People who run small inspection ROVs keep asking us for an arm that does real work without needing a bigger vehicle. I'd like us to build a compact folding hydraulic manipulator with five functions: slew, shoulder, elbow, wrist and jaw. Figure on 60 a year. It has to lift 10 kg at full reach on the vehicle's 80 bar mineral oil, and reach at least 600 mm beyond its own base. Slew and shoulder should swing at least 80 degrees each and the elbow 50. The wrist needs 180 degrees and 8.2 N m. The jaw should open 80 mm, grip with 124 N at the tips and cut 6 mm fibre rope.

It hangs under two skid rails, 67.5 mm apart on centres. Each is drilled for five M6 screws at 0, 71, 99.5, 216.5 and 240 mm, and the 45 mm gap between them is free for 25 mm up. Folded, it can take 620 mm along the rails. Keep it under 16 kg in air. It works in sea water down to 5000 m and 5 °C. The five-way valve pack is on the skid, its hoses end in 7/16 JIC swivel nuts, and every line is relieved at 100 bar. The arm must survive a snag at that pressure. Loose hoses catch on structures, so protect them where you can. Customers finish the plumbing themselves.

We're a small machine shop with two fitters, and there's no money for moulds, patterns or dies. It should cost us no more than about £9,000 to build.

## Design

**What 10 kg at full stretch asks for**

The load case that sizes the arm is 10 kg in the jaw with everything straight out. I allow 227 mm from shoulder to elbow and 292 mm from elbow to the grip. The load then hangs 0.52 m from the shoulder, which is 98 N × 0.52 m = 51 N m. The arm's own weight adds about 19 N m in air, so the shoulder needs 70 N m. The elbow needs about 35 N m. The slew needs nearly as much as the shoulder when the arm lies out sideways. The second case is a snag, when the reliefs let every line rise to 100 bar.

Rotary actuators at every joint would look tidy. To give 70 N m through a rack with a 25 mm piston, allowing half for friction, the slew would need a pinion of 36 mm radius and a long hardened rack. A plain cylinder on a crank does the same job with turned parts, and 80 to 90 degrees is well within a crank's range. The wrist is different: a crank runs into its dead points at 180 degrees, so a rack and pinion goes there and nowhere else.

One cylinder size serves all three large joints. A 25 mm bore at 8 MPa pushes 3.9 kN, and its 16 mm rod leaves 2.3 kN for pulling. I take off a tenth for the seals. The shoulder's lever is shortest at the end of its swing, just past straight out, at 24 mm: 3.5 kN × 24 mm = 84 N m against the 70 needed. A 20 mm bore would give 54 N m and fail. The slew gets at least 74 N m even when pulling (2.1 kN × 35 mm). With the arm out level the lever is about 50 mm and the cylinder lifts by pushing, so the margin is wide.

The elbow gets 150 N m, four times its need. A smaller cylinder would do there, but the £9,000 aim decides for three identical barrels and glands. The shoulder needs less stroke, 60 mm instead of 77, so that the folded wrist stops short of the base. That costs one special piston, with a boss behind and a sleeve in front.

**Folding beside the base**

The slew axis runs across the base, and the shoulder pivot stands 129 mm beyond the base's side. The link folds back alongside the base instead of ahead of it. Stowed, the arm measures 557 mm from the base's end to the fingertips. Straight out, the tips are 129 + 227 + 312 = 668 mm beyond the base.

The yoke, the hollow shaft and the crank are one stainless weldment. The crank reaches 64 mm from the axis, so the weldment can't pass through a closed bearing. I therefore split the base at the shaft's centre line, with a saddle below and two plates above. These close on acetal half bushes. The plates also carry the slew cylinder's pin and the rail screws. The shaft is 40 × 32 mm. In a snag the slew cylinder twists it with at most 4.9 kN × 54.5 mm = 267 N m, about 36 MPa of shear, or 76 if the grooved spigot takes it all, against 118 at yield. The yoke's back is 12 mm thick, to keep that torque from twisting the thin post at the shoulder. The post's wall is only 1.5 mm, and I count it as the weldment's critical spot.

**A lighter link**

Two side plates carry the link's four pins. In 15 mm aluminium each would weigh about 1.1 kg. In polythene each weighs about 0.4 kg and floats, so I use polythene with a 3 mm laser-cut stainless frame outside.

The difficulty is shrinkage. In cold and at depth I reckon that polythene shrinks about 0.7 % more than steel, which is 1.2 mm over the 176 mm between the shoulder pin and the shoulder cylinder's pin. A frame pinned at all four places would buckle. Each frame therefore has one reamed hole, on that cylinder's pin, and three slots that point to it, with 1.25 mm of slip each way, under washers on greased faces. Stainless flanged bushes sunk into the plates sit on the pins' shoulders, so the shoulders set the end float, not the plastic.

The pins are 16 mm bright-drawn 316. A cylinder at 100 bar bends them with roughly 170 to 190 MPa, depending on where in the bushes the load sits, against 380 MPa proof. They run in acetal, which needs no grease in sea water.

**Wrist and jaw on one axis**

The rack is a double-ended piston across the wrist block. Its 18 mm end gives 2.04 kN, and on a pitch radius of 8.25 mm that makes 16.8 N m. Seals and bearings may take half. Rack and pinion are hardened 420 and stay in oil. The spindle, which the sea wets, is 316. The pinion drives it through a hexagon.

The jaw's cylinder lies inside the spindle, so grip doesn't change as the wrist turns. Its rod pulls a cross pin that runs in a slot in each finger. Links would do the same with more pins to wear. The 15 × 10 mm annulus pulls 785 N, half to each finger: 393 N × 26 mm / 65 mm = 157 N at the tip before friction. This is with the jaw shut, its weakest position. The piston's 25 mm stroke turns each finger 44 degrees and opens the tips to about 90 mm.

Cutting happens on the opening stroke, where the piston has its full area. Half-round blades on the outer finger pass bevelled hooks on the jaw's side plates with a 0.15 mm gap. They are plain 316, so they are for fibre rope and not for wire.

**Hoses**

Hoses outside the yoke would be the first thing to catch. The four for shoulder and elbow run inside the link, through an acetal guide in the yoke and out through the hollow shaft to four fittings in the saddle. The bell mouths in the shaft are 29 mm, so that a swivel nut passes beside the other hoses. A clamp under the upper side plate takes any pull off the banjos. Behind the base the four make slack loops that reach 138 mm out from its side, where they would catch next. They lie in a guard, a tray of 1.5 mm stainless with 25 mm to spare beyond them, held to the saddle by four M5 screws. Holes in its floor let water and grit out. The wrist and jaw lines go to a manifold on the wrist block, which gathers five G1/8 ports in a row. The customer lays these five, so a split woven sleeve of 20 mm bore, not in the model yet, is to go in the box, to close round them where they bow over the elbow. Five 6 mm hoses make a bundle of about 16 mm.

**Making 60 a year**

With no moulds or patterns, everything is cut from stock. Base, bracket, block and manifold are milled and anodised 6061. The nose, barrels and glands are turned from the same alloy. The block's register for the nose and the nose's bush seat are bored 0.04 mm over for their anodising. The yoke's cheeks and back, the crank, frames, fingers and jaw plates are flat, so they are laser-cut. So is the guard's floor, and its wall is a laser-cut strip with four bends, welded on. Pins and rods are turned and ground. Seals, lined bushes, screws, fittings and hose ends are bought.

The fitters build the cylinders first, then the wrist with its spindle and jaw. Yoke, forearm and two cylinders are stacked on the lower side plate and the link is closed. Then the shaft is laid in the saddle and the base plates go on. The slew cylinder's anchor pin, the hose ends and the guard come last. A hose can be changed alone once the guard and its clamp and guide are off.

**Check against the brief**

- 10 kg at full reach: met at the joints by calculation. Straight out the shoulder's lever is 27 mm: 95 N m, or about 85 after friction in the pivots (0.2), against 70. At its worst angle 84 drops to about 74. The jaw's hold on a smooth load is to be tested.
- Reach: met, 668 mm.
- Folded length: met, 557 mm.
- Swings: met, with 90 degrees at the slew, 92 at the shoulder and 55 at the elbow, to the nearest degree. The wrist just misses (179.9 between its stops): its rack must be 0.18 mm shorter, 0.16 of it for the play in the teeth, plus tolerance. The elbow has little slack. A second pin hole nearer the elbow's pivot gives about 75 degrees by the triangle, for less torque; its clearances are still to be tried.
- Wrist torque: 16.8 N m before friction, 8.4 if half is lost; 8.2 is to be tested with worn seals.
- Grip: 157 N before friction; 124 is to be tested.
- Jaw opening: met, about 90 mm.
- Rope: to be tested.
- Mass: met, 14.6 kg in air. It displaces only about 4.4 litres, so the vehicle must float roughly 10 kg. Whether a small ROV can is open: the buyer must tell us its spare buoyancy, or the arm needs foam.
- Snag at 100 bar: the link's pins hold by calculation, as do the crank pin (about 190 MPa, so it must be bright-drawn too) and the shaft in twist. The shaft's bending, the thinner anchor, yoke and rod pins and the polythene round the seat bushes are still to be calculated; the welded post, the barrels' thin wall between bore and pivot, the wrist and the jaw are to be tested.
- 5000 m and 5 °C: to be tested. The frames' slip barely covers the shrinkage; the cylinder's pull and creep must be added, and the slots lengthened to suit. The frames must be greased at assembly; put together dry, they could buckle instead of slipping.
- Rails: met. The slew cylinder stands proud between them and, with a low banjo, uses about 20 of the 25 mm free.
- Valve pack's hoses: not met until six short hose tails are drawn and go in the box. The manifold's five fittings take the 7/16 JIC nuts directly; the second vents the gear room, and we must ask if the vehicle has a compensator for it, or add one. Each tail has a banjo at one end and a male 7/16 JIC at the other: two low M8 × 1 banjos for the slew cylinder, and four G1/8 ones for the saddle. There a straight fitting and hose end would take 41 of the 45 mm between the walls and leave the hose no room to turn; a banjo takes about 20.
- Hose protection: partly met. The guard shields the slack loops behind the base from below and from the sides, but its top is open. The customer's five wrist and jaw lines are to share a sleeve, but still bow over the elbow in the open. A lid and a guide for that bow are yet to be designed. Before release guard and sleeve are to be tried through every swing.
- £9,000: not costed, nor are two fitters' hours for 60 a year; both are needed before release. The common cylinder, flat laser-cut parts and 316 throughout the wet steelwork serve it.

design.py (build123d, millimetres) builds the pieces and their assembly, and ends with product, the parts list, where each made piece names the folder of its shop programs. Its other words: bodies: what moves as one, the first standing still; joins: how the copies of a body hold; joints: a tree, each at 0 in the pose drawn; stops: copies that meet at the end of a range; loops: pins that close a linkage; couples: gears, screws, belts and cables; cables: drawn only; order: each copy with the way it comes from, and how far; show: about six seconds of the product at work; stands: false if it is held, hung or bolted down; mounted: what a wall, door or bench holds; along: threaded on before the wire is fixed; yearly: how many are made in a year; spec: the ratings, loads, sizes and flows of such a product; drives: what moves each axis; tools: tool points with their payload. Part 1 of 3:

FILE: design.py
"""Five-function hydraulic manipulator for small ROVs: slew, shoulder, elbow, wrist and jaw, 80 bar."""
import math

from build123d import *


# ---- Pose: stowed, jaw shut
SLEW_ANGLE = 1.7
LINK_ANGLE = -24.5
ELBOW_ANGLE = 20.9
WRIST_ANGLE = 58.5

# ---- Pressures: the supply, and the port reliefs that limit every line
SUPPLY_BAR, RELIEF_BAR = 80, 100

# ---- Fits and holes
PLAY = 0.15  # running clearance of a plastic bearing, of which pressing it in takes up TIGHT
CLOSE = 0.04  # shaft under a metal bore
GAP = 0.1  # clearance of a machined face that doesn't run
FLOAT = 0.25  # end float at each thrust face
TIGHT = 0.08  # plastic bush over its seat; each is also captive, behind its flange or by a barb
PRESS, SLIP = -0.02, 0.03  # reamed holes for dowels
ANODISE = 0.04  # hard anodising grows a diameter by this: coated bores are cut so much over, and pins are so much under
WELD_GAP = 0.2  # turned spigot under a laser-cut hole
LEAD = 0.5  # lead-in chamfer
EDGE = 0.5  # chamfer on the milled blocks and plates
POINT = 140  # drill point angle
PITCH = {4: 0.7, 5: 0.8, 6: 1, 8: 1.25, 10: 1.5}
CLEAR = {5: 5.5, 6: 6.6, 8: 9}
GROOVE_W = {1.5: 2, 2: 2.65, 2.5: 3.3}  # O-ring groove width by cord
GROOVE_H = {1.5: 1.15, 2: 1.65, 2.5: 2.1}  # O-ring groove depth by cord

# ---- Base: origin on the slew axis, in the split between saddle and plates
BASE_L, BASE_W, BASE_H, WALL = 273, 90, 56, 22.5
BASE_X0 = -54.5
BASE_X1 = BASE_X0 + BASE_L
WALL_Y = (BASE_W - WALL) / 2
# Each plate bolts to a rail of the skid. The gap between them stays open for 25 above this face: the slew cylinder and its banjos swing there.
MOUNT_X, MOUNT_DEPTH = (-44, 27, 55.5, 172.5, 196), 14  # M6
FLUTE_PITCH, FLUTE_R, FLUTE_DEPTH = 8, 8, 0.5
FLUTE_Z = [FLUTE_PITCH * (k + 0.5) for k in range(BASE_H // FLUTE_PITCH)]
RECESS_R, RECESS_DEPTH = 53, 3
ANCHOR, ANCHOR_PIN_D = (185, 26), 12
SADDLE_H, CHANNEL_DEPTH = 60, 32
FLANGE_POCKET_L, POCKET_R = 68, 7
WINDOW_L, WINDOW_R = 110, 10
BASE_SCREW_X, BASE_SINK_D, BASE_SCREW_SINK, BASE_THREAD = (-40, 40, 205), 11, 12, 14
DOWEL_X, DOWEL_D, DOWEL_L = (70, 160), 6, 16
BUSH_FLANGE_D, BUSH_FLANGE_T = 52, 3
SEAT_D, BUSH_SPLIT = 46, 0.25  # each half bush ends short of the split, so that the base shuts on its own faces
PEG_PROUD = 2  # a dowel in each seat keeps the bushes from turning
PEG_DEPTH = SEAT_D / 2 - PEG_PROUD + DOWEL_L
BASE_PORT_X, BASE_PORT_Z = (168, 188, 148, 128), -40  # G1/8 through the far wall: the arm's hoses end outside, the valve pack's inside
# Guard on the far wall, round the hoses' slack loops, with 25 to spare beyond them
GUARD_X, GUARD_OPEN_X, GUARD_W, GUARD_Z = (-50, 214), (-27, 190), 165, (-58, 16)
GUARD_T, GUARD_BEND, GUARD_NOTCH = 1.5, 6, (9, 29)  # the notch clears the last hose end
GUARD_HOLE_D, GUARD_HOLE_PITCH = 24, 32
GUARD_SCREWS, GUARD_THREAD = [(x, z) for x in (-31.5, 196) for z in (-22, -8)], 12  # M5, beside the base screws

# ---- Slew shaft and crank, one weldment with the yoke
SHAFT_D, SHAFT_BORE, SHAFT_SPIGOT, SHAFT_END = 40, 32, 37, 50
HUB_D, HUB_SPIGOT, HUB_W = 49, 47, 44  # the shaft's collar between the bushes holds the arm in the base
LINER_BORE, LINER_D, LINER_T, LINER_L, LINER_BELL = 29, 38, 3, 10, 2.5  # a hose's swivel nut passes beside the eight other hoses
BARB_D, BARB_L, BARB_RAMP, BARB_TIP_D = 32.7, 2.5, 2, 31.2  # holds the liner against the hoses' drag when cold and depth have shrunk it
BARB_GROOVE_D, BARB_GROOVE_W = 32.9, 3
CRANK_R, CRANK_ANGLE = 54.5, 107
CRANK_T, CRANK_RING_R, CRANK_EYE_R, CRANK_BUSH_D = 6, 30, 9.5, 10  # 91 MPa across the eye and 102 MPa on its bush at 100 bar
CRANK_BACK, CRANK_THROAT, CRANK_FILLET = (40, 28), (41, -0.5), 5  # the neck bends clear of the rod
CRANK_PIN_D, CRANK_PIN_L, CRANK_PIN_HEAD = 8, 18.2, (10, 1)  # 190 MPa of bending at 100 bar; it draws clear of the eye between the base plates
CRANK_CLIP = (6, 0.75, 0.7, 12, 5.3)  # DIN 6799 groove and its width, clip thickness, size and opening

# ---- Yoke: origin on the shoulder axis
SHOULDER = (-18.5, -174)
YOKE_W, CHEEK_T, CHEEK_R = 52, 3, 12.5
BACK_Y, BACK_L, BACK_T, BACK_HOLE_D = 62, 66, 12, 37.3  # the stiff back keeps the slew's torque from twisting the post
POST_D, BEAD = 22, 1.25  # post and bosses flare into their welds
SHOULDER_EYE, EYE_R = (32, 28), 12
BOSS_D, BOSS_SPIGOT, BOSS_Z = 19, 18, 13
COLLAR_D = 18
BOSS_BORE, YOKE_PIN_D, YOKE_PIN_L = 15, 12, 59
YOKE_CLIP = (11.5, 1.1, 1, 16.5, 2)  # DIN 471 groove and its width, clip thickness, size and opening

# ---- Hose guide: origin on the shoulder axis, x toward the rod's pin
EYE_ANGLE = math.degrees(math.atan2(*SHOULDER_EYE[::-1]))
FORK_X, FORK_BACK = (12.5, 31.5), 33  # post and boss keep it from turning
ROOF_Y, ROOF_T = -16, 2  # reaches out past the cheek's cut edge
FLOOR_Y, FLOOR_Z, FLOOR_T = -2, 7, 3  # keeps the hoses out of the nip between rod and post
PILLAR_W, PILLAR_R = 10, 3
FORK_SCREW, HOSE_SCREW_THREAD = (FORK_X[0] + PILLAR_W / 2, FORK_BACK - PILLAR_W / 2), 10.2  # M5

# ---- Upper link: origin on the shoulder axis, x toward the elbow
LINK_L = 227
APEX, FOURTH = (58, 98), (176, -1)
LINK_GAP, SIDE_T, FRAME_T = 67, 15, 3
SIDE_R, SIDE_BULGE_R = 25, 49
FRAME_R, FRAME_APEX_R, FRAME_BAR, FRAME_FILLET = 14.5, 18, 5.5, 3
FRAME_BOSS_R = {(0, 0): 15, APEX: 19.5, FOURTH: 10, (LINK_L, 0): 15.5}
RIB_W, RIB_ANGLE = 5, 58
PIN_D, PIN_SEAT, PIVOT_D = 16, 13, 19  # journal, seat in the side plates' bushes, seat of the pivots' bushes
# Each screw clamps washer, frame and seat bush on its pin's shoulder with 6 kN (M6 at 7 N m, M8 at 10).
# The shoulders alone set the pivots' end float. The polythene is held between the bushes' sunk flanges and the frames.
# Cold and depth shrink it, and warmth swells it. Each frame therefore has one reamed hole, on the fourth pin, and slots that point to it
# on the other three, where it slips under the wide washers on faces spread with anti-seize paste
SEAT_SIZES, SMALL_SEAT_SIZES = (26, 40, 4), (18, 26, 10)  # a seat bush's body, its flange and the flange's thickness
SEATS = {(0, 0): SEAT_SIZES, APEX: SEAT_SIZES, (LINK_L, 0): SEAT_SIZES, FOURTH: SMALL_SEAT_SIZES}
PIN_END, PIN_THREAD, ELBOW_PIN_END, ELBOW_PIN_THREAD = 9, 17, 11, 21  # the ends locate the frames
PIN_SHORT = 0.25  # a pin's steps stop short of frame and washer
FRAME_SLOTS = {(0, 0): PIN_END, APEX: PIN_END, (LINK_L, 0): ELBOW_PIN_END}
FRAME_SLOT_PLAY, FRAME_SLIP = 0.2, 1.25  # across a slot, and each way along it
LINK_TOP = LINK_GAP / 2 + SIDE_T + FRAME_T
DISC_D, ELBOW_DISC_T, ELBOW_HUB_D, ELBOW_COLLAR_D, SPACER_D = 45, 6, 24, 27, 26
BUSH_L, ANCHOR_FLANGE_D = 17, 22
WIDE_WASHER_D, WIDE_WASHER_T, WASHER_T = 24, 1.5, 1.6
ANCHOR_THREAD = 12
HOSE_D, HOSE_BORE, FERRULE_D = 6, 3, 8  # DN3 thermoplastic hose: 5 bar a metre at 0.75 L/min in cold oil
CLAMP_AT, CLAMP_ANGLE = (88, -2), 25  # under the upper plate
CLAMP_L, CLAMP_W, CLAMP_T, CLAMP_SINK_D, CLAMP_SINK = 41, 14, 9, 9.5, 5
CLAMP_LANES, CLAMP_NIP = (-8.5, -15.5, 8.5, 15.5), 0.3  # each groove is so much shallower than its hose

# ---- Cylinders: z along the rod from the pivot, x along the pivot, ports toward +y
BORE, ROD_D = 25, 16
BARREL_D, BAND_D, BAND_FLAT, PORT_FLAT = 36, 42.5, 19.5, 20
BARREL_REAR, LUG_END, REAR_BAND_END, HEAD_START, HEAD_FLAT_END, BARREL_END = -12, 4, 21, 91, 109, 125
LUG_W, LUG_CHAMFER = 28, 5
DRAIN_D, DRAIN_MOUTH = 4, 7  # in the lug's end, flushes the pivot
PORT_Z, PORT_D, PORT_PITCH = (11, 101), 8, 1  # M8 x 1
PORT_THREAD, PORT_DEPTH = 8, 10.5  # DIN 3852-1; an 8 mm stud on its bonded seal ends 0.5 short of the bore
BORE_FLOOR, BORE_STEP, STROKE = 11, 0.6, 77
SHOULDER_STROKE, SHOULDER_BOSS = 60, 2  # the boss behind its piston stops the folded wrist short of the base
PISTON_D, PISTON_L, PISTON_STEP_D, PISTON_THREAD = 24.8, 16, 22, 10
PISTON_LIP_D, PISTON_LAND, PISTON_BODY_L = 24, 1, 10
GUIDE_W, GUIDE_D = 2.5, 21.9  # behind the seal: at full stroke both are still short of the front port's relief
GUIDE_Z = PISTON_LAND + GUIDE_W / 2
PISTON_SEAL_Z = 2 * PISTON_LAND + GUIDE_W + GROOVE_W[2.5] / 2
THREAD_SEAL_D, THREAD_SEAL_L = 11, 2.8  # an O-ring in the rod's relief seals the piston's thread
PISTON_HOLE_R, PISTON_HOLE_D, SPANNER_DEPTH = 8, 3, 3  # for a pin spanner
GLAND_Z = BORE_FLOOR + PISTON_L + STROKE
GLAND_L = BARREL_END - GLAND_Z
GLAND_D, GLAND_T = 40, 5
GLAND_THREAD, GLAND_THREAD_L, FINE, RELIEF_W = 28, 10, 1, 2  # M28 x 1, 15 MPa of shear at 100 bar
GLAND_SEAL_Z, ROD_SEAL_Z, WIPER_Z, WIPER_D, WIPER_W = 4.5, 16, 21, 20.8, 3.7
GLAND_BUSH_D, GLAND_BUSH_L = 18, 12
GLAND_HOLE_R, GLAND_HOLE_D = 15, 4  # for a pin spanner
ROD_THREAD_L, ROD_TIP = 15, 9
SLEW_ROD_TIP = 12
SLEW_ROD_L, LINK_ROD_L = 115, 120.5  # piston shoulder to pin
EYE_BUSH_D, EYE_BUSH_L = 12, 10
ROD_SLOT_W, ROD_SLOT_BACK = 6.4, 11  # the fork for the crank is cut right through, for an eye that bears the stall

# ---- Elbow bracket: origin on the elbow axis, x along the forearm
BRACKET_L, BRACKET_STEP, BRACKET_H, BRACKET_R = 77, 57, 50, 13.5
ELBOW_EYE, SPARE_EYE = (39, 73.5), (25.5, 58)  # the inner hole gives more swing for less torque
ROD_PIN_D, ROD_PIN_L, ROD_PIN_SOCKET = 10, 50, 5
ROD_PIN_THREAD = 10.5  # M6
SLOT_W, SLOT_X, SLOT_Y, SLOT_R = 16.4, 54, 44, 6.2  # for the rod

# ---- Wrist: origin on the wrist axis in the block's rear face
BLOCK_L, BLOCK_W, BLOCK_H = 62, 108, 57
WRIST_Y = BLOCK_W / 2 - BRACKET_R
BLOCK_SCREWS = [(side * y, z) for y, z in ((22, 13), (36, 4)) for side in (-1, 1)]
BLOCK_SINK_D, BLOCK_SCREW_SINK, BRACKET_THREAD = 10.5, 8, 13
BLOCK_DOWELS, BLOCK_DOWEL_D, BLOCK_DOWEL_L = [(-42, -20), (42, -20)], 5, 12
MANIFOLD_X, MANIFOLD_T = 6, 19
MANIFOLD_SCREWS = [(x, y) for x in (15, 52.5) for y in (-44.5, 44.5)]
MANIFOLD_SINK_D, MANIFOLD_SINK, MANIFOLD_SINK_LEAD = 9.5, 5.2, 0.8
CROSS_DOWEL_D, CROSS_DOWEL_L, CROSS_DOWEL_Z = 10, 15, 19
GALLERY_PITCH, GALLERY_Z, GALLERY_D = 17, 9, 4.2
GALLERY_Y = [GALLERY_PITCH * k for k in range(-2, 3)]
G18_D, G18_PITCH, G18_DRILL, G18_DEPTH = 9.73, 0.907, 8.8, 8.5  # G1/8, ISO 1179, for a stud of 8
GALLERY_THREAD = 8.5
OIL_D, PORT_SEAL = 2.5, (11, 1.5)
MODULE, TEETH, SHIFT, BACKLASH = 1.5, 11, 0.4, 0.08
TOOTH_HRC = 48  # the flanks bear 1800 MPa; they see 1050 at 8.2 N m and 1450 at a stall, with 290 MPa in the roots
PITCH_R = MODULE * TEETH / 2
PINION_D = MODULE * (TEETH + 2 + 2 * SHIFT)
# Rack and spindle are stepped, so that no seal passes a port or the gear room at its own diameter.
RACK_D, RACK_HEAD_D, RACK_LINE, RACK_X = 18, 19, 4, 23
RACK_Z = -(PITCH_R + SHIFT * MODULE + RACK_LINE)
RACK_L, RACK_FLAT_L, RACK_GAPS, RACK_SEAL_Z, RACK_PIP_D, RACK_PIP_L = 62.6, 46.2, 9, 26.5, 9, 1.5
RACK_STOP, RACK_STEP_Y, RACK_MOUTH_Y, RACK_LEAD = 44.25, -10.3, 42.1, 0.7  # 180 degrees between the stops, with each seal still 1.4 inside its bore
PLUG_D, PLUG_T = 27, 2
PLUG_THREAD, PLUG_THREAD_END, PLUG_SEAL_D = 22, 45.8, 25.2  # M22 x 1, 19 MPa of shear at 100 bar
PLUG_HOLE_R, PLUG_HOLE_D, PLUG_HOLE_DEPTH = 6, 3, 2.5
CAP_ROOM_D, CAP_ROOM_X, REAR_SEAT_D, GEAR_X, GEAR_ROOM_D, JOURNAL_X = 22, 7, 15, 14.5, 21.5, 35
BLOCK_SEAL = (24, 2)
SPINDLE_D, SPINDLE_STEP_D, ENTRY_D, STUB_D, NECK_D = 24, 23, 25, 12, 20
PINION_X, NECK_X, SPINDLE_END = (15, 32), 36, 144
# The hard pinion stays in the oil. Its pilot centres it in the seawater-proof spindle, its hexagon drives that, and the cap's screw draws the two together.
PILOT_D, PILOT_L, HEX_AF, HEX_L, CHIP_ROOM = 13.5, 2, 11, 5.5, 1
CAP_SCREW_L, CAP_SCREW_THREAD = 50, 12  # M5
ROTARY_SEAL_X, OIL_GROOVE_D, OIL_GROOVE_W, SLEEVE_D, SLEEVE_X = (39.5, 48.5, 111), 21, 3, 22, (51.5, 107.5)
OPEN_X, SHUT_X, SHUT_PORT_X = 44, 53, 106
CAP_D, CAP_T, REAR_FLANGE_T = 19, 4.3, 1.5
STUB_X = CAP_ROOM_X - REAR_FLANGE_T - FLOAT
# Oil ways (seal centre, hole up into the gallery, hole down into the block, its size, its end)
OIL_WAYS = [
    ((27, -39.3), (27, -35.1), (27, -43.3), 3, -6),  # wrist one way
    ((30, -12.5), (30, -16.5), (30, -8.5), OIL_D, 2),  # vent of the gear room
    ((OPEN_X, 0), (OPEN_X, 0), (OPEN_X, 0), OIL_D, 9),  # jaw open
    ((SHUT_X, 12.5), (SHUT_X, 16.5), (SHUT_X, 8.5), OIL_D, 4),  # jaw shut
    ((27, 39.3), (27, 35.1), (27, 43.3), 3, -6),  # wrist the other way
]
NOSE_FLANGE_T, NOSE_ROOT_D, NOSE_D, NOSE_CONE_END, NOSE_L, NOSE_CHAMFER = 11, 56, 40, 50, 64.5, 1.5
NOSE_SCREW_PITCH, NOSE_THREAD = 48, 10
NOSE_SPIGOT_D, NOSE_SPIGOT_L, SPIGOT_LEAD, NOSE_SEAT_D, NOSE_SEAT_L = 30, 6, 0.8, 28, 11
NOSE_BUSH_D, NOSE_BUSH_T = 31, 1.75
NOSE_SCREWS = [(a * NOSE_SCREW_PITCH / 2, b * NOSE_SCREW_PITCH / 2) for a in (-1, 1) for b in (-1, 1)]

# ---- Jaw: origin on the wrist axis in the carrier's back
JAW_X = BLOCK_L + NOSE_L + NOSE_BUSH_T + FLOAT
# Rod and drive pin are of strain-hardened 316 bar (ASTM A276 condition B), 690 MPa proof.
# The rod bears the side thrust of one finger alone: 230 MPa when it cuts, 520 in a stall at full opening. The pin's groove sees 140 in a grip and 390 in that stall.
JAW_BORE, JAW_ROD_D, JAW_FLOOR, JAW_STROKE = 15, 10, 64.5, 25
JAW_FEED_R = 6  # the oil that opens the jaw passes beside the cap's screw
JAW_PISTON_X, JAW_PISTON_L, JAW_PISTON_SEAL_Z, JAW_PISTON_PLAY = 65.5, 16, 9, 0.08
JAW_ROD_THREAD, JAW_PISTON_THREAD, JAW_PISTON_HOLE_R, JAW_PISTON_HOLE_D = 8.5, 9.5, 4.5, 2.5  # M6, and holes for a pin spanner
JAW_ROD_X = JAW_PISTON_X + JAW_PISTON_L
JAW_GLAND_X = JAW_ROD_X + JAW_STROKE
JAW_GLAND_L = SPINDLE_END - JAW_GLAND_X
JAW_GLAND_THREAD, JAW_GLAND_THREAD_L, JAW_GLAND_NOSE = 17, 8, (12.5, 3)  # M17 x 1, 10 MPa of shear at 100 bar
JAW_GLAND_HEAD_D, JAW_GLAND_HEAD_T, JAW_GLAND_FLATS = 21, 7.5, 18
JAW_GLAND_SEAL_Z, JAW_ROD_SEAL_Z, JAW_WIPER_Z, JAW_WIPER_D = 6, 32.5, 42, 14.8
FLATS_AF, FLATS_L, FLATS_PLAY = 21, 11, 0.08  # they lie across the carrier's split, out of the bolts' squeeze, and take torque and pull
NIP, CORNER_HOLE_D = 0.02, 2.5  # the carrier's halves shut face to face, with their round seat only so much under the spindle
CARRIER_L, CARRIER_W, CARRIER_LIP = 17.5, 60, 2
JAW_GAP, JAW_PLATE_T = 40, 5
CARRIER_BOLTS = [(9, -19), (9, 19)]
PIVOT_X, PIVOT_Y = 32, 26
PIVOTS = [(PIVOT_X, -PIVOT_Y), (PIVOT_X, PIVOT_Y)]
HOOK_BOLTS = [(38, -47.5), (53, -51)]
JAW_FRONT, JAW_SHOULDER_Y, JAW_PIVOT_R, HOOK_R = 50.5, 14.5, 8.5, 6
PIN_HOLE, PIN_HOLE_D = (46.5, 0), 9
HOOK_ROOT, HOOK_TIP, HOOK_HEEL, HOOK_THROAT = (48, -26), (68, -31), (67, -37), (JAW_FRONT, -15)
HOOK_CENTRE, HOOK_EDGE_R, EDGE_LAND = (56.5, -28), 4.5, 0.3
JAW_WINDOW = [(21, -15.5), (36, -18.5), (36, 18.5), (21, 15.5)]
DRIVE_X, DRIVE_PIN_D, DRIVE_PIN_L = 31, 6.5, 36
DRIVE_PIN_PLAY, DRIVE_GROOVE_D, DRIVE_GROOVE_W = 0.02, 5.5, 3.7
CROSSHEAD_D, CROSSHEAD_X, CROSSHEAD_END, ROD_NECK = 15, 24.5, 41, (9.5, 2)  # the rod's head, and the grinding relief behind it
DRIVE_SCREW_L, DRIVE_SCREW_THREAD, DOG_D, DOG_L = 6, 8.6, 3.5, 1.25  # M5 from the front; its dog point stands in the pin's groove
JAW_SPACER_D, JAW_SPACER_BORE, JAW_HOLE_D, JAW_BOLT_L = 9, 6.2, 6.4, 65

# ---- Fingers: origin on the pivot
FINGER_T, INNER_GAP, BLADE_T = 3, 16, 2.5
SHEAR_GAP, FINGER_FLOAT = 0.15, 0.08  # the bronze bush meets a jaw plate while the blade is still 0.07 from it
OUTER_GAP = JAW_GAP - 2 * (FINGER_T + BLADE_T + SHEAR_GAP)  # the blades' faces are cut to the shear gap on the welded finger
FINGER_BOSS_R, FINGER_BUSH_D, FINGER_BORE = 7.5, 11, 9
TAIL_R, SLOT_END, DRIVE_SLOT_W = 7, 37.5, DRIVE_PIN_D + 0.3
GRIP_EDGE = [(10, 26.5), (54.5, 28.3)]
TIP_INNER, TIP_OUTER = [(61, 31), (65, 36.5)], [(74.5, 36.5), (69.5, 26.5), (61.5, 20.5)]
FINGER_NOTCH_R = 4.3
STAYS, STAY_D, STAY_END, STAY_PROUD = [(20, 19), (52.5, 20.5)], 6, 4, 1
BLADE_AT, BLADE_R, BLADE_EDGE_R = 24, 9.5, 3.3  # along the finger's back
BACK_ANGLE = math.degrees(math.atan2(*TIP_OUTER[2][::-1]) + math.asin(FINGER_BOSS_R / math.hypot(*TIP_OUTER[2])))
BLADE_PLACE = Rot(0, 0, BACK_ANGLE) * Pos(BLADE_AT, -FINGER_BOSS_R)

X, Y, Z = Vector(1, 0, 0), Vector(0, 1, 0), Vector(0, 0, 1)


# ---------------------------------------------------------------- Helpers


def steps(start, *rows, way=1):
    """Half outline (r, z) of a stepped shaft. A row is (diameter, end, chamfer at its start, chamfer at its end)."""
    points, z = [], start
    for d, end, first, last in rows:
        r = d / 2
        points += [(r - way * first, z), (r, z + first)] if first else [(r, z)]
        points += [(r, end - last), (r - way * last, end)] if last else [(r, end)]
        z = end
    return [p for k, p in enumerate(points) if k == 0 or math.dist(p, points[k - 1]) > 1e-6]


def bores(start, *rows):
    """Half outline of a stepped bore; rows as for steps."""
    return steps(start, *rows, way=-1)


def half_section(outside, inside=None):
    """The face that is revolved about Z."""
    inside = inside or [(0, outside[0][1]), (0, outside[-1][1])]
    with BuildSketch(Plane.XZ) as section:
        Polygon(*outside, *inside[::-1], align=None)
    return section.sketch


def groove(d0, d1, z, width):
    """Section of a ring groove between two diameters, centred on z."""
    return half_section(*([(d / 2, z - width / 2), (d / 2, z + width / 2)] for d in (max(d0, d1), min(d0, d1))))


def seal_groove(bore, z, cord):
    """Section of an O-ring groove in a piston that runs in this bore."""
    return groove(bore - 2 * GROOVE_H[cord], bore + 1, z, GROOVE_W[cord])


def rod_groove(rod, z, cord):
    """Section of an O-ring groove round this rod."""
    return groove(rod - 1, rod + 2 * GROOVE_H[cord], z, GROOVE_W[cord])


def port_relief(bore, z, port):
    """A shallow recess with ramps round a port, so that a piston's seal passes it uncut."""
    return [(bore / 2 + depth, z + side * (port / 2 + ramp)) for depth, side, ramp in ((0, -1, 0.75), (0.45, -1, 0.05), (0.45, 1, 0.05), (0, 1, 0.75))]


def point_length(d):
    return d / 2 / math.tan(math.radians(POINT / 2))


def hole(*stages, lead=LEAD, exit_lead=0, point=False):
    """A stepped hole that goes down from z = 0; a stage is (diameter, depth), or with its own lead-in (diameter, depth, chamfer)."""
    rows = [(d, depth, own[0] if own else lead * (k == 0), exit_lead * (k == len(stages) - 1)) for k, (d, depth, *own) in enumerate(stages)]
    wall = [(r, -z) for r, z in bores(0, *rows)]
    tip = wall[-1][1] - point * point_length(stages[-1][0])
    with BuildPart(mode=Mode.PRIVATE) as tool:
        revolve(half_section(wall[::-1], [(0, tip), (0, 0)]), Axis.Z)
    return tool.part


def pilot_depth(d, depth):
    return depth + 3 * PITCH[d]


def tapped(d, depth):
    """A blind tapped hole with its pilot."""
    return hole((d, depth), (tap_drill(d), pilot_depth(d, depth)), lead=0.3, point=True)


def tap_drill(d):
    return {8: 6.8}.get(d, d - PITCH[d])


def facing(normal, *points):
    """Places on a face whose outward direction is normal."""
    return [Plane(p, z_dir=normal).location for p in points]


def tangents(*circles):
    """Outline round circles (x, y, r) given anticlockwise; r = 0 is a corner."""
    touch = []
    for (x0, y0, r0), (x1, y1, r1) in zip(circles, circles[1:] + circles[:1]):
        touch.append(math.atan2(y1 - y0, x1 - x0) - math.acos((r0 - r1) / math.hypot(x1 - x0, y1 - y0)))

    def on(circle, angle):
        return (circle[0] + circle[2] * math.cos(angle), circle[1] + circle[2] * math.sin(angle))

    with BuildSketch() as outline:
        with BuildLine():
            for k, circle in enumerate(circles):
                a, b = touch[k - 1], touch[k]
                if circle[2]:
                    ThreePointArc(on(circle, a), on(circle, a + (b - a) % math.tau / 2), on(circle, b))
                Line(on(circle, b), on(circles[(k + 1) % len(circles)], b))
        make_face()
    return outline.sketch


def block_outline(start, end, width):
    """A rectangle about the x axis, with its corners chamfered."""
    with BuildSketch() as outline:
        with Locations((start, 0)):
            Rectangle(end - start, width, align=(Align.MIN, Align.CENTER))
        chamfer(outline.vertices(), EDGE)
    return outline.sketch


def nearest(vertices, *points):
    return [vertices.sort_by_distance(p)[0] for p in points]


# ---------------------------------------------------------------- Base


BASE_PORTS = facing(Y, *[(x, BASE_W / 2, BASE_PORT_Z) for x in BASE_PORT_X])


def make_saddle():
    with BuildPart() as saddle:
        with Locations((BASE_X0, 0, 0)):
            Box(BASE_L, BASE_W, SADDLE_H, align=(Align.MIN, Align.CENTER, Align.MAX))
        with BuildSketch():
            with Locations((BASE_X0, 0)):
                Rectangle(BASE_L, BASE_W - 2 * WALL, align=(Align.MIN, Align.CENTER))
            RectangleRounded(FLANGE_POCKET_L, BASE_W - 2 * (WALL - RECESS_DEPTH), POCKET_R)
        extrude(amount=-CHANNEL_DEPTH, mode=Mode.SUBTRACT)
        with BuildSketch():
            with Locations((BASE_X1, 0)):
                RectangleRounded(2 * WINDOW_L, BASE_W - 2 * WALL, WINDOW_R)
        extrude(amount=-SADDLE_H, mode=Mode.SUBTRACT)
        Cylinder(SEAT_D / 2, BASE_W, rotation=(90, 0, 0), mode=Mode.SUBTRACT)
        with Locations(*facing(-Z, *[(x, y, -SADDLE_H) for x in BASE_SCREW_X for y in (-WALL_Y, WALL_Y)])):
            add(hole((BASE_SINK_D, BASE_SCREW_SINK), (CLEAR[6], SADDLE_H)), mode=Mode.SUBTRACT)
        with Locations(*[(x, y, 0) for x in DOWEL_X for y in (-WALL_Y, WALL_Y)]):
            add(dowel_hole(DOWEL_D, DOWEL_L, PRESS), mode=Mode.SUBTRACT)
        with Locations((0, -WALL_Y, 0), (0, WALL_Y, 0)):
            add(dowel_hole(DOWEL_D, 2 * PEG_DEPTH, PRESS), mode=Mode.SUBTRACT)
        with Locations(*BASE_PORTS):
            add(hole((G18_D, WALL), lead=0.3), mode=Mode.SUBTRACT)
        with Locations(*facing(Y, *[(x, BASE_W / 2, z) for x, z in GUARD_SCREWS])):
            add(tapped(5, GUARD_THREAD), mode=Mode.SUBTRACT)
    return saddle.part


def dowel_hole(d, length, fit):
    """Reamed for half of a dowel."""
    return hole((d + fit, length / 2 + 0.5), (d - 0.2, length / 2 + 1.5), lead=0.3, point=True)


def make_near_plate():
    """Its inner face is +y."""
    with BuildPart() as plate:
        with Locations((BASE_X0, 0, 0)):
            Box(BASE_L, WALL, BASE_H, align=(Align.MIN, Align.CENTER, Align.MIN))
        with BuildSketch(Plane.YZ.offset(BASE_X0)):
            with Locations(*[(side * (WALL / 2 + FLUTE_R - FLUTE_DEPTH), z) for side in (-1, 1) for z in FLUTE_Z]):
                Circle(FLUTE_R)
        extrude(amount=BASE_L, mode=Mode.SUBTRACT)
        with BuildSketch(Plane.XZ.offset(-WALL / 2)):
            Circle(RECESS_R)
        extrude(amount=RECESS_DEPTH, mode=Mode.SUBTRACT)
        with BuildSketch(Plane.XZ):
            Circle(SEAT_D / 2)
            with Locations(ANCHOR):
                Circle(ANCHOR_PIN_D / 2)
        extrude(amount=WALL, both=True, mode=Mode.SUBTRACT)
        with Locations(*[(x, 0, BASE_H) for x in MOUNT_X]):
            add(tapped(6, MOUNT_DEPTH), mode=Mode.SUBTRACT)
        with Locations(*facing(-Z, *[(x, 0, 0) for x in BASE_SCREW_X])):
            add(tapped(6, BASE_THREAD), mode=Mode.SUBTRACT)
        with Locations(*facing(-Z, *[(x, 0, 0) for x in DOWEL_X])):
            add(dowel_hole(DOWEL_D, DOWEL_L, SLIP), mode=Mode.SUBTRACT)
    return plate.part


def make_far_plate():
    with BuildPart() as plate:
        add(make_near_plate())
        mirror(about=Plane.XZ, mode=Mode.REPLACE)
    return plate.part


GUARD_CENTRE = (sum(GUARD_X) / 2, (BASE_W + GUARD_W) / 2)
GUARD_SCREW_PLACES = facing(Y, *[(x, BASE_W / 2 + GUARD_T, z) for x, z in GUARD_SCREWS])


def guard_outline(inset=0):
    with BuildSketch() as outline:
        with Locations(GUARD_CENTRE):
            RectangleRounded(GUARD_X[1] - GUARD_X[0] - 2 * inset, GUARD_W - 2 * inset, GUARD_BEND - inset)
    return outline.sketch


def make_guard_floor():
    with BuildPart() as floor:
        with BuildSketch(Plane.XY.offset(GUARD_Z[0])):
            add(guard_outline())
            with Locations(GUARD_CENTRE), GridLocations(GUARD_HOLE_PITCH, GUARD_HOLE_PITCH, 8, 5):
                Circle(GUARD_HOLE_D / 2, mode=Mode.SUBTRACT)
        extrude(amount=GUARD_T)
    return floor.part


def make_guard_wall():
    """A bent strip, welded on the floor; its two ears are screwed to the saddle."""
    with BuildPart() as wall:
        with BuildSketch(Plane.XY.offset(GUARD_Z[0] + GUARD_T)):
            add(guard_outline())
            add(guard_outline(GUARD_T), mode=Mode.SUBTRACT)
            with Locations((GUARD_OPEN_X[0], BASE_W / 2)):
                Rectangle(GUARD_OPEN_X[1] - GUARD_OPEN_X[0], 2 * GUARD_T, align=(Align.MIN, Align.MIN), mode=Mode.SUBTRACT)
        extrude(amount=GUARD_Z[1] - GUARD_Z[0] - GUARD_T)
        with Locations((GUARD_OPEN_X[1], BASE_W / 2, GUARD_Z[0])):
            Box(GUARD_NOTCH[0], 2 * GUARD_T, GUARD_NOTCH[1], align=Align.MIN, mode=Mode.SUBTRACT)
        with Locations(*GUARD_SCREW_PLACES):
            add(hole((CLEAR[5], 2 * GUARD_T), lead=0), mode=Mode.SUBTRACT)
    return wall.part


SLEW_BUSH_Y = BASE_W / 2 + BUSH_FLANGE_T + GAP
SLEW_BUSH_L = SLEW_BUSH_Y - HUB_W / 2 - FLOAT
PEG_HOLE_D, PEG_HOLE_Z = DOWEL_D + 0.5, SLEW_BUSH_Y - WALL_Y
SLEW_BUSH_SEAT = (BUSH_FLANGE_T, BUSH_FLANGE_T + WALL - RECESS_DEPTH + 2 * GAP)
SLEW_BUSH = steps(0, (BUSH_FLANGE_D, SLEW_BUSH_L, LEAD, LEAD)), bores(0, (SHAFT_D + PLAY, SLEW_BUSH_L, LEAD, LEAD))


def make_slew_bush():
    """Half of a spool: a pair goes round the welded shaft, and the split base closes on them between their flanges."""
    with BuildPart() as bush:
        revolve(half_section(*SLEW_BUSH), Axis.Z)
        revolve(groove(SEAT_D, BUSH_FLANGE_D + 1, sum(SLEW_BUSH_SEAT) / 2, SLEW_BUSH_SEAT[1] - SLEW_BUSH_SEAT[0]), Axis.Z, mode=Mode.SUBTRACT)
        split(bisect_by=Plane.ZX.offset(BUSH_SPLIT))
        with Locations(*facing(Y, (0, SEAT_D / 2, PEG_HOLE_Z))):
            Hole(PEG_HOLE_D / 2)
    return bush.part


ANCHOR_PIN = steps(-BASE_W / 2 - ANCHOR_THREAD, (8, -BASE_W / 2, 1, 0), (ANCHOR_PIN_D - CLOSE - ANODISE, BASE_W / 2, 0.3, 0.3), (8, BASE_W / 2 + ANCHOR_THREAD, 0, 1))
M8_RELIEF_D = 6.3


def make_anchor_pin():
    with BuildPart() as pin:
        revolve(half_section(ANCHOR_PIN), Axis.Z)
        for side in (-1, 1):
            revolve(groove(M8_RELIEF_D, 9, side * (BASE_W + RELIEF_W) / 2, RELIEF_W), Axis.Z, mode=Mode.SUBTRACT)
    return pin.part


def top_hat(flange_d, flange_t, seat_d, bore, length=BUSH_L):
    """Outlines of a flanged bush; z = 0 is under the flange."""
    return steps(-flange_t, (flange_d, 0, LEAD, 0), (seat_d + TIGHT, length, 0, LEAD)), bores(-flange_t, (bore, length, 0.3, 0.3))


def turned(outside, inside=None):
    with BuildPart() as piece:
        revolve(half_section(outside, inside), Axis.Z)
    return piece.part


ANCHOR_BUSH = top_hat(ANCHOR_FLANGE_D, BASE_W / 2 - WALL - BAND_FLAT - FLOAT, PIVOT_D, ANCHOR_PIN_D + PLAY)


def make_anchor_bush():
    return turned(*ANCHOR_BUSH)


# ---------------------------------------------------------------- Slew shaft and yoke

SHAFT_FRONT = -SHOULDER[1] - BACK_Y
SHAFT = (
    steps(-SHAFT_END, (SHAFT_D - CLOSE, -HUB_W / 2, 1, 0), (HUB_SPIGOT - WELD_GAP, CRANK_T / 2, 0.3, 0), (HUB_D, HUB_W / 2, 0, 0.3),
          (SHAFT_D - CLOSE, SHAFT_FRONT - BACK_T, 0, 0), (SHAFT_SPIGOT - WELD_GAP, SHAFT_FRONT, 0, 0.3)),
    bores(-SHAFT_END, (SHAFT_BORE, SHAFT_FRONT, LEAD, LEAD)),
)
HOSE_LINER = (
    steps(-LINER_T, (LINER_D, 0, LEAD, 0), (SHAFT_BORE + TIGHT, LINER_L - BARB_L, 0, 0), (BARB_D, LINER_L - BARB_RAMP, 0, 0)) + [(BARB_TIP_D / 2, LINER_L)],
    bores(-LINER_T, (LINER_BORE, LINER_L, LINER_BELL, 0.3)),
)
BARB_GROOVE_Z = SHAFT_FRONT - LINER_L + BARB_L / 2, LINER_L - BARB_L / 2 - SHAFT_END


def make_slew_shaft():
    with BuildPart() as shaft:
        revolve(half_section(*SHAFT), Axis.Z)
        for z in BARB_GROOVE_Z:
            revolve(groove(SHAFT_BORE - 1, BARB_GROOVE_D, z, BARB_GROOVE_W), Axis.Z, mode=Mode.SUBTRACT)
    return shaft.part


def make_hose_liner():
    """A bell mouth snaps into each end of the shaft and keeps the hoses off the steel."""
    return turned(*HOSE_LINER)


def make_crank_arm():
    with BuildPart() as arm:
        with BuildSketch() as outline:
            add(tangents((0, 0, CRANK_RING_R), (*CRANK_THROAT, 0), (CRANK_R, 0, CRANK_EYE_R), (*CRANK_BACK, 0)))
            fillet(nearest(outline.vertices(), CRANK_THROAT, CRANK_BACK), CRANK_FILLET)
            Circle(HUB_SPIGOT / 2, mode=Mode.SUBTRACT)
            with Locations((CRANK_R, 0)):
                Circle(CRANK_BUSH_D / 2, mode=Mode.SUBTRACT)
        extrude(amount=CRANK_T)
    return arm.part


def make_yoke_back():
    with BuildPart() as back:
        with BuildSketch():
            Rectangle(BACK_L, YOKE_W)
            Circle(BACK_HOLE_D / 2, mode=Mode.SUBTRACT)
        extrude(amount=BACK_T)
    return back.part


def make_yoke_cheek():
    with BuildPart() as cheek:
        with BuildSketch():
            add(tangents((0, 0, CHEEK_R), (*SHOULDER_EYE, EYE_R), (-SHOULDER[0] + BACK_L / 2, BACK_Y, 0), (-SHOULDER[0] - BACK_L / 2, BACK_Y, 0)))
            Circle(PIVOT_D / 2, mode=Mode.SUBTRACT)
            with Locations(SHOULDER_EYE):
                Circle(BOSS_SPIGOT / 2, mode=Mode.SUBTRACT)
            with Locations(Vector(FORK_SCREW).rotate(Axis.Z, EYE_ANGLE)):  # the lower cheek's stays open as a drain
                Circle(CLEAR[5] / 2, mode=Mode.SUBTRACT)
        extrude(amount=CHEEK_T)
    return cheek.part


CHEEK_Z = YOKE_W / 2 - CHEEK_T
POST_END = [(BEAD, 0), (BEAD, LEAD), (0, LEAD + BEAD)]
POST_ROWS = [(-1, *row) for row in POST_END] + [(1, *row) for row in POST_END[::-1]]
POST = [(POST_D / 2 + flare, side * (CHEEK_Z - drop)) for side, flare, drop in POST_ROWS], bores(-CHEEK_Z, (PIVOT_D, CHEEK_Z, 0, 0))
BOSS = (
    steps(BOSS_Z, (BOSS_D, CHEEK_Z - LEAD - BEAD, LEAD, 0), (BOSS_D + 2 * BEAD, CHEEK_Z, BEAD, 0), (BOSS_SPIGOT - WELD_GAP, YOKE_W / 2, 0, 0.3)),
    bores(BOSS_Z, (BOSS_BORE, YOKE_W / 2, 0, 0)),
)


def make_yoke_post():
    """Welded between the cheeks, and then reamed in line with them."""
    return turned(*POST)


def make_yoke_boss():
    return turned(*BOSS)


THROAT_Z = FLOOR_Z + FLOOR_T, CHEEK_Z - ROOF_T


def fork_outline():
    """The hose guide seen along x, as (y, z): roof and floor with round noses, and the pillar behind them."""
    (low, high), pillar = THROAT_Z, FORK_BACK - PILLAR_W
    roof, floor = ROOF_Y + ROOF_T / 2, FLOOR_Y + FLOOR_T / 2
    with BuildSketch() as outline:
        with BuildLine():
            Polyline((floor, FLOOR_Z), (FORK_BACK, FLOOR_Z), (FORK_BACK, CHEEK_Z), (roof, CHEEK_Z))
            CenterArc((roof, high + ROOF_T / 2), ROOF_T / 2, 90, 180)
            FilletPolyline((roof, high), (pillar, high), (pillar, low), (floor, low), radius=PILLAR_R)
            CenterArc((floor, low - FLOOR_T / 2), FLOOR_T / 2, 90, 180)
        make_face()
    return outline.sketch


def make_hose_guide():
    """A fork under the upper cheek. The hoses slide through it between post and boss, and leave beside its pillar toward the shaft."""
    with BuildPart() as guide:
        with BuildSketch(Plane.YZ.offset(FORK_X[0])):
            add(fork_outline())
        extrude(amount=FORK_X[1] - FORK_X[0])
        with Locations((FORK_X[0] + PILLAR_W, 0, THROAT_Z[0])):
            Box(FORK_X[1], FORK_BACK, THROAT_Z[1] - THROAT_Z[0], align=Align.MIN, mode=Mode.SUBTRACT)
        with Locations((*FORK_SCREW, CHEEK_Z)):
            add(tapped(5, HOSE_SCREW_THREAD), mode=Mode.SUBTRACT)
    return guide.part


COLLAR_L = YOKE_W / 2 - BOSS_Z - LEAD
ROD_COLLAR = top_hat(COLLAR_D, BOSS_Z - ROD_D / 2 - FLOAT, BOSS_BORE, YOKE_PIN_D + PLAY, COLLAR_L)


def make_rod_collar():
    return turned(*ROD_COLLAR)


YOKE_PIN = steps(-YOKE_PIN_L / 2, (YOKE_PIN_D - CLOSE, YOKE_PIN_L / 2, LEAD, LEAD))
CLIP_Z = YOKE_W / 2 + FLOAT + YOKE_CLIP[1] / 2


def make_yoke_pin():
    with BuildPart() as pin:
        revolve(half_section(YOKE_PIN), Axis.Z)
        for side in (-1, 1):
            revolve(groove(YOKE_CLIP[0], YOKE_PIN_D, side * CLIP_Z, YOKE_CLIP[1]), Axis.Z, mode=Mode.SUBTRACT)
    return pin.part


CRANK_PIN = steps(-CRANK_PIN_HEAD[1], (CRANK_PIN_HEAD[0], 0, 0.3, 0), (CRANK_PIN_D - CLOSE, CRANK_PIN_L, 0, LEAD))
CRANK_CLIP_Z = ROD_D + GAP + CRANK_CLIP[1] / 2


def make_crank_pin():
    """z = 0 is under its head."""
    with BuildPart() as pin:
        revolve(half_section(CRANK_PIN), Axis.Z)
        revolve(groove(CRANK_CLIP[0], CRANK_PIN_D, CRANK_CLIP_Z, CRANK_CLIP[1]), Axis.Z, mode=Mode.SUBTRACT)
    return pin.part


# ---------------------------------------------------------------- Upper link


def side_outline():
    return tangents((0, 0, SIDE_R), (*FOURTH, SIDE_BULGE_R), (LINK_L, 0, SIDE_R), (*APEX, SIDE_R))


def side_plate():
    """z = 0 is the inner face. Both faces are milled, so that the plate is as thick as its bushes are long."""
    with BuildPart(mode=Mode.PRIVATE) as plate:
        extrude(side_outline(), amount=SIDE_T)
        chamfer(plate.edges().filter_by(Plane.XY), EDGE)
        for place, (d, flange_d, flange_t) in SEATS.items():
            with Locations(*facing(-Z, (*place, 0))):
                add(hole((flange_d, flange_t), (d, SIDE_T), lead=0.3), mode=Mode.SUBTRACT)
    return plate.part


def make_side_plate():
    with BuildPart() as plate:
        add(side_plate())
        with Locations(*facing(-Z, (*CLAMP_AT, 0))):
            add(tapped(5, HOSE_SCREW_THREAD), mode=Mode.SUBTRACT)
    return plate.part


def make_lower_side_plate():
    with BuildPart() as plate:
        add(side_plate())
        mirror(about=Plane.XY, mode=Mode.REPLACE)
    return plate.part


CLAMP_DEPTH = HOSE_D - CLAMP_NIP


def make_hose_clamp():
    """z = 0 lies on the plate, and the hoses pass along x."""
    with BuildPart() as clamp:
        Box(CLAMP_W, CLAMP_L, CLAMP_T, align=(Align.CENTER, Align.CENTER, Align.MAX))
        with BuildSketch(Plane.YZ):
            with Locations(*[(y, 0) for y in CLAMP_LANES]):
                SlotOverall(2 * CLAMP_DEPTH, HOSE_D, rotation=90)
        extrude(amount=CLAMP_W, both=True, mode=Mode.SUBTRACT)
        with Locations(*facing(-Z, (0, 0, -CLAMP_T))):
            add(hole((CLAMP_SINK_D, CLAMP_SINK), (CLEAR[5], CLAMP_T), lead=0), mode=Mode.SUBTRACT)
    return clamp.part


def seat_bush_outlines(d, flange_d, flange_t):
    """z = 0 lies on the pin's shoulder, flush with the plate's inner face."""
    return steps(0, (flange_d + TIGHT, flange_t, 0.3, 0.3), (d + TIGHT, SIDE_T, 0, LEAD)), bores(0, (PIN_SEAT, SIDE_T, 0.3, 0.3))


def make_seat_bush():
    return turned(*seat_bush_outlines(*SEAT_SIZES))


def make_small_seat_bush():
    return turned(*seat_bush_outlines(*SMALL_SEAT_SIZES))


def frame_outline(inset=0):
    return tangents((0, 0, FRAME_R - inset), (LINK_L, 0, FRAME_R - inset), (*APEX, FRAME_APEX_R - inset))


def make_frame():
    with BuildSketch() as windows:
        add(frame_outline(FRAME_BAR))
        for place, r in FRAME_BOSS_R.items():
            with Locations(place):
                Circle(r, mode=Mode.SUBTRACT)
        with Locations((APEX[0], 0)):
            Rectangle(RIB_W, 2 * APEX[1], mode=Mode.SUBTRACT)
        with Locations(FOURTH):
            Rectangle(2 * FRAME_BOSS_R[FOURTH], FRAME_R, align=(Align.CENTER, Align.MAX), mode=Mode.SUBTRACT)
            Rectangle(LINK_L, RIB_W, rotation=RIB_ANGLE, align=(Align.MIN, Align.CENTER), mode=Mode.SUBTRACT)
    with BuildPart() as frame:
        with BuildSketch():
            add(frame_outline())
            for window in windows.faces():
                add(window.fillet_2d(FRAME_FILLET, corners(window)), mode=Mode.SUBTRACT)
            with Locations(FOURTH):
                Circle(PIN_END / 2, mode=Mode.SUBTRACT)
            for (x, y), d in FRAME_SLOTS.items():
                width, angle = d + FRAME_SLOT_PLAY, math.degrees(math.atan2(y - FOURTH[1], x - FOURTH[0]))
                with Locations((x, y)):
                    SlotOverall(width + 2 * FRAME_SLIP, width, rotation=angle, mode=Mode.SUBTRACT)
        extrude(amount=FRAME_T)
    return frame.part


def corners(face):
    """The vertices at which the outline really turns."""
    found = []
    for vertex in face.vertices():
        at = Vector(vertex)
        a, b = [e % (0 if (e @ 0 - at).length < 1e-5 else 1) for e in face.edges() if min((e @ 0 - at).length, (e @ 1 - at).length) < 1e-5]
        if a.cross(b).length > 0.05:
            found.append(vertex)
    return found


PIN_TOP = LINK_TOP - PIN_SHORT


def link_pin_outline(end):
    inner, outer = LINK_GAP / 2, LINK_GAP / 2 + SIDE_T - PIN_SHORT
    return steps(-PIN_TOP, (end - CLOSE, -outer, 0.3, 0), (PIN_SEAT - CLOSE, -inner, 0.3, 0), (PIN_D - PLAY, inner, 0.2, 0.2),
                 (PIN_SEAT - CLOSE, outer, 0, 0.3), (end - CLOSE, PIN_TOP, 0, 0.3))


def link_pin(end, screw, depth):
    with BuildPart() as pin:
        revolve(half_section(link_pin_outline(end)), Axis.Z)
        with Locations(*facing(Z, (0, 0, PIN_TOP)), *facing(-Z, (0, 0, -PIN_TOP))):
            add(tapped(screw, depth), mode=Mode.SUBTRACT)
    return pin.part


def make_link_pin():
    return link_pin(PIN_END, 6, PIN_THREAD)


def make_elbow_pin():
    return link_pin(ELBOW_PIN_END, 8, ELBOW_PIN_THREAD)


ELBOW_ROOM = (LINK_GAP - BRACKET_H) / 2 - FLOAT
SHOULDER_DISC = top_hat(DISC_D, (LINK_GAP - YOKE_W) / 2 - FLOAT, PIVOT_D, PIN_D)
ELBOW_COLLAR = top_hat(ELBOW_COLLAR_D, ELBOW_ROOM, PIVOT_D, PIN_D)
ELBOW_DISC = steps(-ELBOW_ROOM, (DISC_D, ELBOW_DISC_T - ELBOW_ROOM, LEAD, LEAD), (ELBOW_HUB_D, 0, 0, 0), (PIVOT_D + TIGHT, BUSH_L, 0, LEAD)), ELBOW_COLLAR[1]
CYLINDER_BUSH = top_hat(SPACER_D, LINK_GAP / 2 - BAND_FLAT - FLOAT, PIVOT_D, PIN_D)


def make_shoulder_disc():
    return turned(*SHOULDER_DISC)


def make_elbow_collar():
    return turned(*ELBOW_COLLAR)


def make_elbow_disc():
    return turned(*ELBOW_DISC)


def make_cylinder_bush():
    return turned(*CYLINDER_BUSH)


# ---------------------------------------------------------------- Cylinders

BORE_PILOT = BORE - 0.5
THREAD_Z = BARREL_END - GLAND_THREAD_L
BARREL_OUTSIDE = steps(BARREL_REAR, (BAND_D, REAR_BAND_END, 0, LEAD), (BARREL_D, HEAD_START, 0, 0), (BAND_D, BARREL_END, LEAD, LEAD))
PORT_RELIEF = port_relief(BORE, PORT_Z[1], PORT_D)
BARREL_INSIDE = (
    [(0, BARREL_REAR), (0, BORE_FLOOR)] + bores(BORE_FLOOR, (BORE_PILOT, BORE_FLOOR + BORE_STEP, 0, 0)) + [(BORE / 2, BORE_FLOOR + BORE_STEP)] + PORT_RELIEF
    + bores(GLAND_Z, (BORE, THREAD_Z - RELIEF_W, 0, 1), (GLAND_THREAD + 0.3, THREAD_Z, 0, 0), (GLAND_THREAD, BARREL_END, 0, 0.3))[1:]
)


def lug_outline():
    """The rear end seen along the pivot, as (y, z)."""
    half = [(LUG_W / 2 - LUG_CHAMFER, BARREL_REAR), (LUG_W / 2, BARREL_REAR + LUG_CHAMFER), (LUG_W / 2, LUG_END), (BAND_D / 2 + 1, LUG_END)]
    return [(-y, z) for y, z in half[::-1]] + half

def make_barrel():
    with BuildPart() as barrel:
        revolve(half_section(BARREL_OUTSIDE, BARREL_INSIDE), Axis.Z)
        with BuildSketch(Plane.YZ):
            Polygon(*lug_outline()[::-1], (-BAND_D, BARREL_REAR - 5), (BAND_D, BARREL_REAR - 5), align=None)
        extrude(amount=BAND_D, both=True, mode=Mode.SUBTRACT)
        with Locations(*[(side * (BAND_FLAT + 1), 0, BARREL_REAR) for side in (-1, 1)]):
            Box(2, BAND_D, REAR_BAND_END - BARREL_REAR, align=(Align.CENTER, Align.CENTER, Align.MIN), mode=Mode.SUBTRACT)
        with Locations((0, PORT_FLAT, 0)):
            Box(BAND_D, 2, HEAD_FLAT_END, align=(Align.CENTER, Align.MIN, Align.MIN), mode=Mode.SUBTRACT)
        Cylinder(PIVOT_D / 2, BAND_D, rotation=(0, 90, 0), mode=Mode.SUBTRACT)
        with Locations(*facing(Y, *[(0, PORT_FLAT, z) for z in PORT_Z])):
            add(hole((PORT_D, PORT_THREAD), (PORT_D - PORT_PITCH, PORT_DEPTH), lead=0.3, point=True), mode=Mode.SUBTRACT)
        with Locations(*facing(-Z, (0, 0, BARREL_REAR))):
            add(hole((DRAIN_D, -BARREL_REAR), lead=(DRAIN_MOUTH - DRAIN_D) / 2), mode=Mode.SUBTRACT)
    return barrel.part


GLAND = (
    steps(0, (BORE - GAP, THREAD_Z - GLAND_Z + LEAD, LEAD, 0), (GLAND_THREAD, GLAND_L, 0.7, 0), (GLAND_D, GLAND_L + GLAND_T, 0, LEAD)),
    bores(0, (GLAND_BUSH_D, GLAND_BUSH_L, 0.3, 0), (ROD_D + 0.2, GLAND_L + GLAND_T, 0, LEAD)),
)


def make_gland():
    with BuildPart() as gland:
        revolve(half_section(*GLAND), Axis.Z)
        revolve(groove(GLAND_THREAD - 1.5, GLAND_THREAD + 1, GLAND_L - RELIEF_W / 2, RELIEF_W), Axis.Z, mode=Mode.SUBTRACT)
        revolve(seal_groove(BORE, GLAND_SEAL_Z, 2), Axis.Z, mode=Mode.SUBTRACT)
        revolve(rod_groove(ROD_D, ROD_SEAL_Z, 2.5), Axis.Z, mode=Mode.SUBTRACT)
        revolve(groove(ROD_D, WIPER_D, WIPER_Z, WIPER_W), Axis.Z, mode=Mode.SUBTRACT)
        with Locations((0, 0, GLAND_L + GLAND_T)), PolarLocations(GLAND_HOLE_R, 2):
            add(hole((GLAND_HOLE_D, SPANNER_DEPTH), lead=0, point=True), mode=Mode.SUBTRACT)
    return gland.part


def piston_outlines(boss, sleeve):
    """A boss behind and a sleeve in front shorten the stroke."""
    end = PISTON_L + sleeve
    outside = steps(-boss, (PISTON_LIP_D, GUIDE_Z, 0.2, 0), (PISTON_D, PISTON_BODY_L, 0, 0.3), (PISTON_STEP_D, end, 0, 0.3))
    return outside, bores(-boss, (PISTON_THREAD, PISTON_L - THREAD_SEAL_L, 0.3, 0), (THREAD_SEAL_D, PISTON_L, 0, LEAD), *[(ROD_D + 0.5, end, 0, 0.3)] * bool(sleeve))


def piston(boss, sleeve):
    with BuildPart() as body:
        revolve(half_section(*piston_outlines(boss, sleeve)), Axis.Z)
        revolve(seal_groove(BORE, PISTON_SEAL_Z, 2.5), Axis.Z, mode=Mode.SUBTRACT)
        revolve(groove(GUIDE_D, BORE, GUIDE_Z, GUIDE_W), Axis.Z, mode=Mode.SUBTRACT)
        with Locations(*facing(-Z, (PISTON_HOLE_R, 0, -boss), (-PISTON_HOLE_R, 0, -boss))):
            add(hole((PISTON_HOLE_D, SPANNER_DEPTH), lead=0, point=True), mode=Mode.SUBTRACT)
    return body.part


SHOULDER_SLEEVE = STROKE - SHOULDER_STROKE - SHOULDER_BOSS


def make_piston():
    return piston(0, 0)


def make_shoulder_piston():
    return piston(SHOULDER_BOSS, SHOULDER_SLEEVE)


ROD_RELIEF = (7.8, 2.65)


def rod_outline(length):
    """z = 0 is the piston's shoulder."""
    return steps(-ROD_THREAD_L, (PISTON_THREAD, 0, 1.2, 0), (ROD_D - CLOSE, length, 1, 1))


def rod_blank(length):
    with BuildPart(mode=Mode.PRIVATE) as rod:
        revolve(half_section(rod_outline(length)), Axis.Z)
        revolve(groove(ROD_RELIEF[0], PISTON_THREAD + 1, -ROD_RELIEF[1] / 2, ROD_RELIEF[1]), Axis.Z, mode=Mode.SUBTRACT)
    return rod.part


def make_link_rod():
    with BuildPart() as rod:
        add(rod_blank(LINK_ROD_L + ROD_TIP))
        with Locations((0, 0, LINK_ROD_L)):
            Cylinder(EYE_BUSH_D / 2, ROD_D + 1, rotation=(0, 90, 0), mode=Mode.SUBTRACT)
    return rod.part


def make_slew_rod():
    with BuildPart() as rod:
        add(rod_blank(SLEW_ROD_L + SLEW_ROD_TIP))
        with BuildSketch(Plane.XZ):
            with Locations((0, SLEW_ROD_L + SLEW_ROD_TIP)):
                SlotCenterToCenter(2 * (ROD_SLOT_BACK + SLEW_ROD_TIP), ROD_SLOT_W, rotation=90)
        extrude(amount=ROD_D, both=True, mode=Mode.SUBTRACT)
        with Locations((0, 0, SLEW_ROD_L)):
            Cylinder(CRANK_PIN_D / 2, ROD_D + 1, rotation=(0, 90, 0), mode=Mode.SUBTRACT)
    return rod.part


# ---------------------------------------------------------------- Forearm


def bracket_outline():
    # The slope runs out at the flange's corner, with no step for the mill to round
    return tangents((0, 0, BRACKET_R), (BRACKET_STEP, -BRACKET_R, 0), (BRACKET_STEP, BLOCK_W - BRACKET_R, 0), (*ELBOW_EYE, EYE_R))


def flange_outline():
    with BuildSketch() as outline:
        with Locations((BRACKET_STEP, WRIST_Y)):
            Rectangle(BRACKET_L - BRACKET_STEP, BLOCK_W, align=(Align.MIN, Align.CENTER))
        chamfer(outline.vertices().group_by(Axis.X)[-1], EDGE)
    return outline.sketch


def make_elbow_bracket():
    with BuildPart() as bracket:
        extrude(flange_outline(), amount=BLOCK_H / 2, both=True)
        chamfer(bracket.edges().filter_by(Plane.XY), EDGE)
        extrude(bracket_outline(), amount=BRACKET_H / 2, both=True)
        with Locations((SLOT_X, SLOT_Y)):
            Box(BRACKET_L, BLOCK_W, SLOT_W, align=(Align.MAX, Align.MIN, Align.CENTER), mode=Mode.SUBTRACT)
        fillet(bracket.edges().filter_by(Axis.Y).filter_by_position(Axis.X, SLOT_X, SLOT_X), SLOT_R)
        with Locations((0, 0, BRACKET_H / 2)):
            add(hole((PIVOT_D, BRACKET_H), exit_lead=LEAD), mode=Mode.SUBTRACT)
            with Locations(ELBOW_EYE, SPARE_EYE):
                add(hole((ROD_PIN_D, BRACKET_H / 2 + PIN_SEAT_Z), (6, BRACKET_H), lead=0.3), mode=Mode.SUBTRACT)
        with Locations(*facing(X, *[(BRACKET_L, WRIST_Y + y, z) for y, z in BLOCK_SCREWS])):
            add(tapped(6, BRACKET_THREAD), mode=Mode.SUBTRACT)
        with Locations(*facing(X, *[(BRACKET_L, WRIST_Y + y, z) for y, z in BLOCK_DOWELS])):
            add(dowel_hole(BLOCK_DOWEL_D, BLOCK_DOWEL_L, PRESS), mode=Mode.SUBTRACT)
    return bracket.part


PIN_SEAT_Z = ROD_PIN_L / 2 - ROD_PIN_THREAD
M6_RELIEF = (4.6, 1.5)
ROD_PIN = steps(-ROD_PIN_L / 2, (6, -PIN_SEAT_Z, 0.7, 0), (ROD_PIN_D - CLOSE - ANODISE, ROD_PIN_L / 2, 0.3, LEAD))
SOCKET_DEPTH = 4
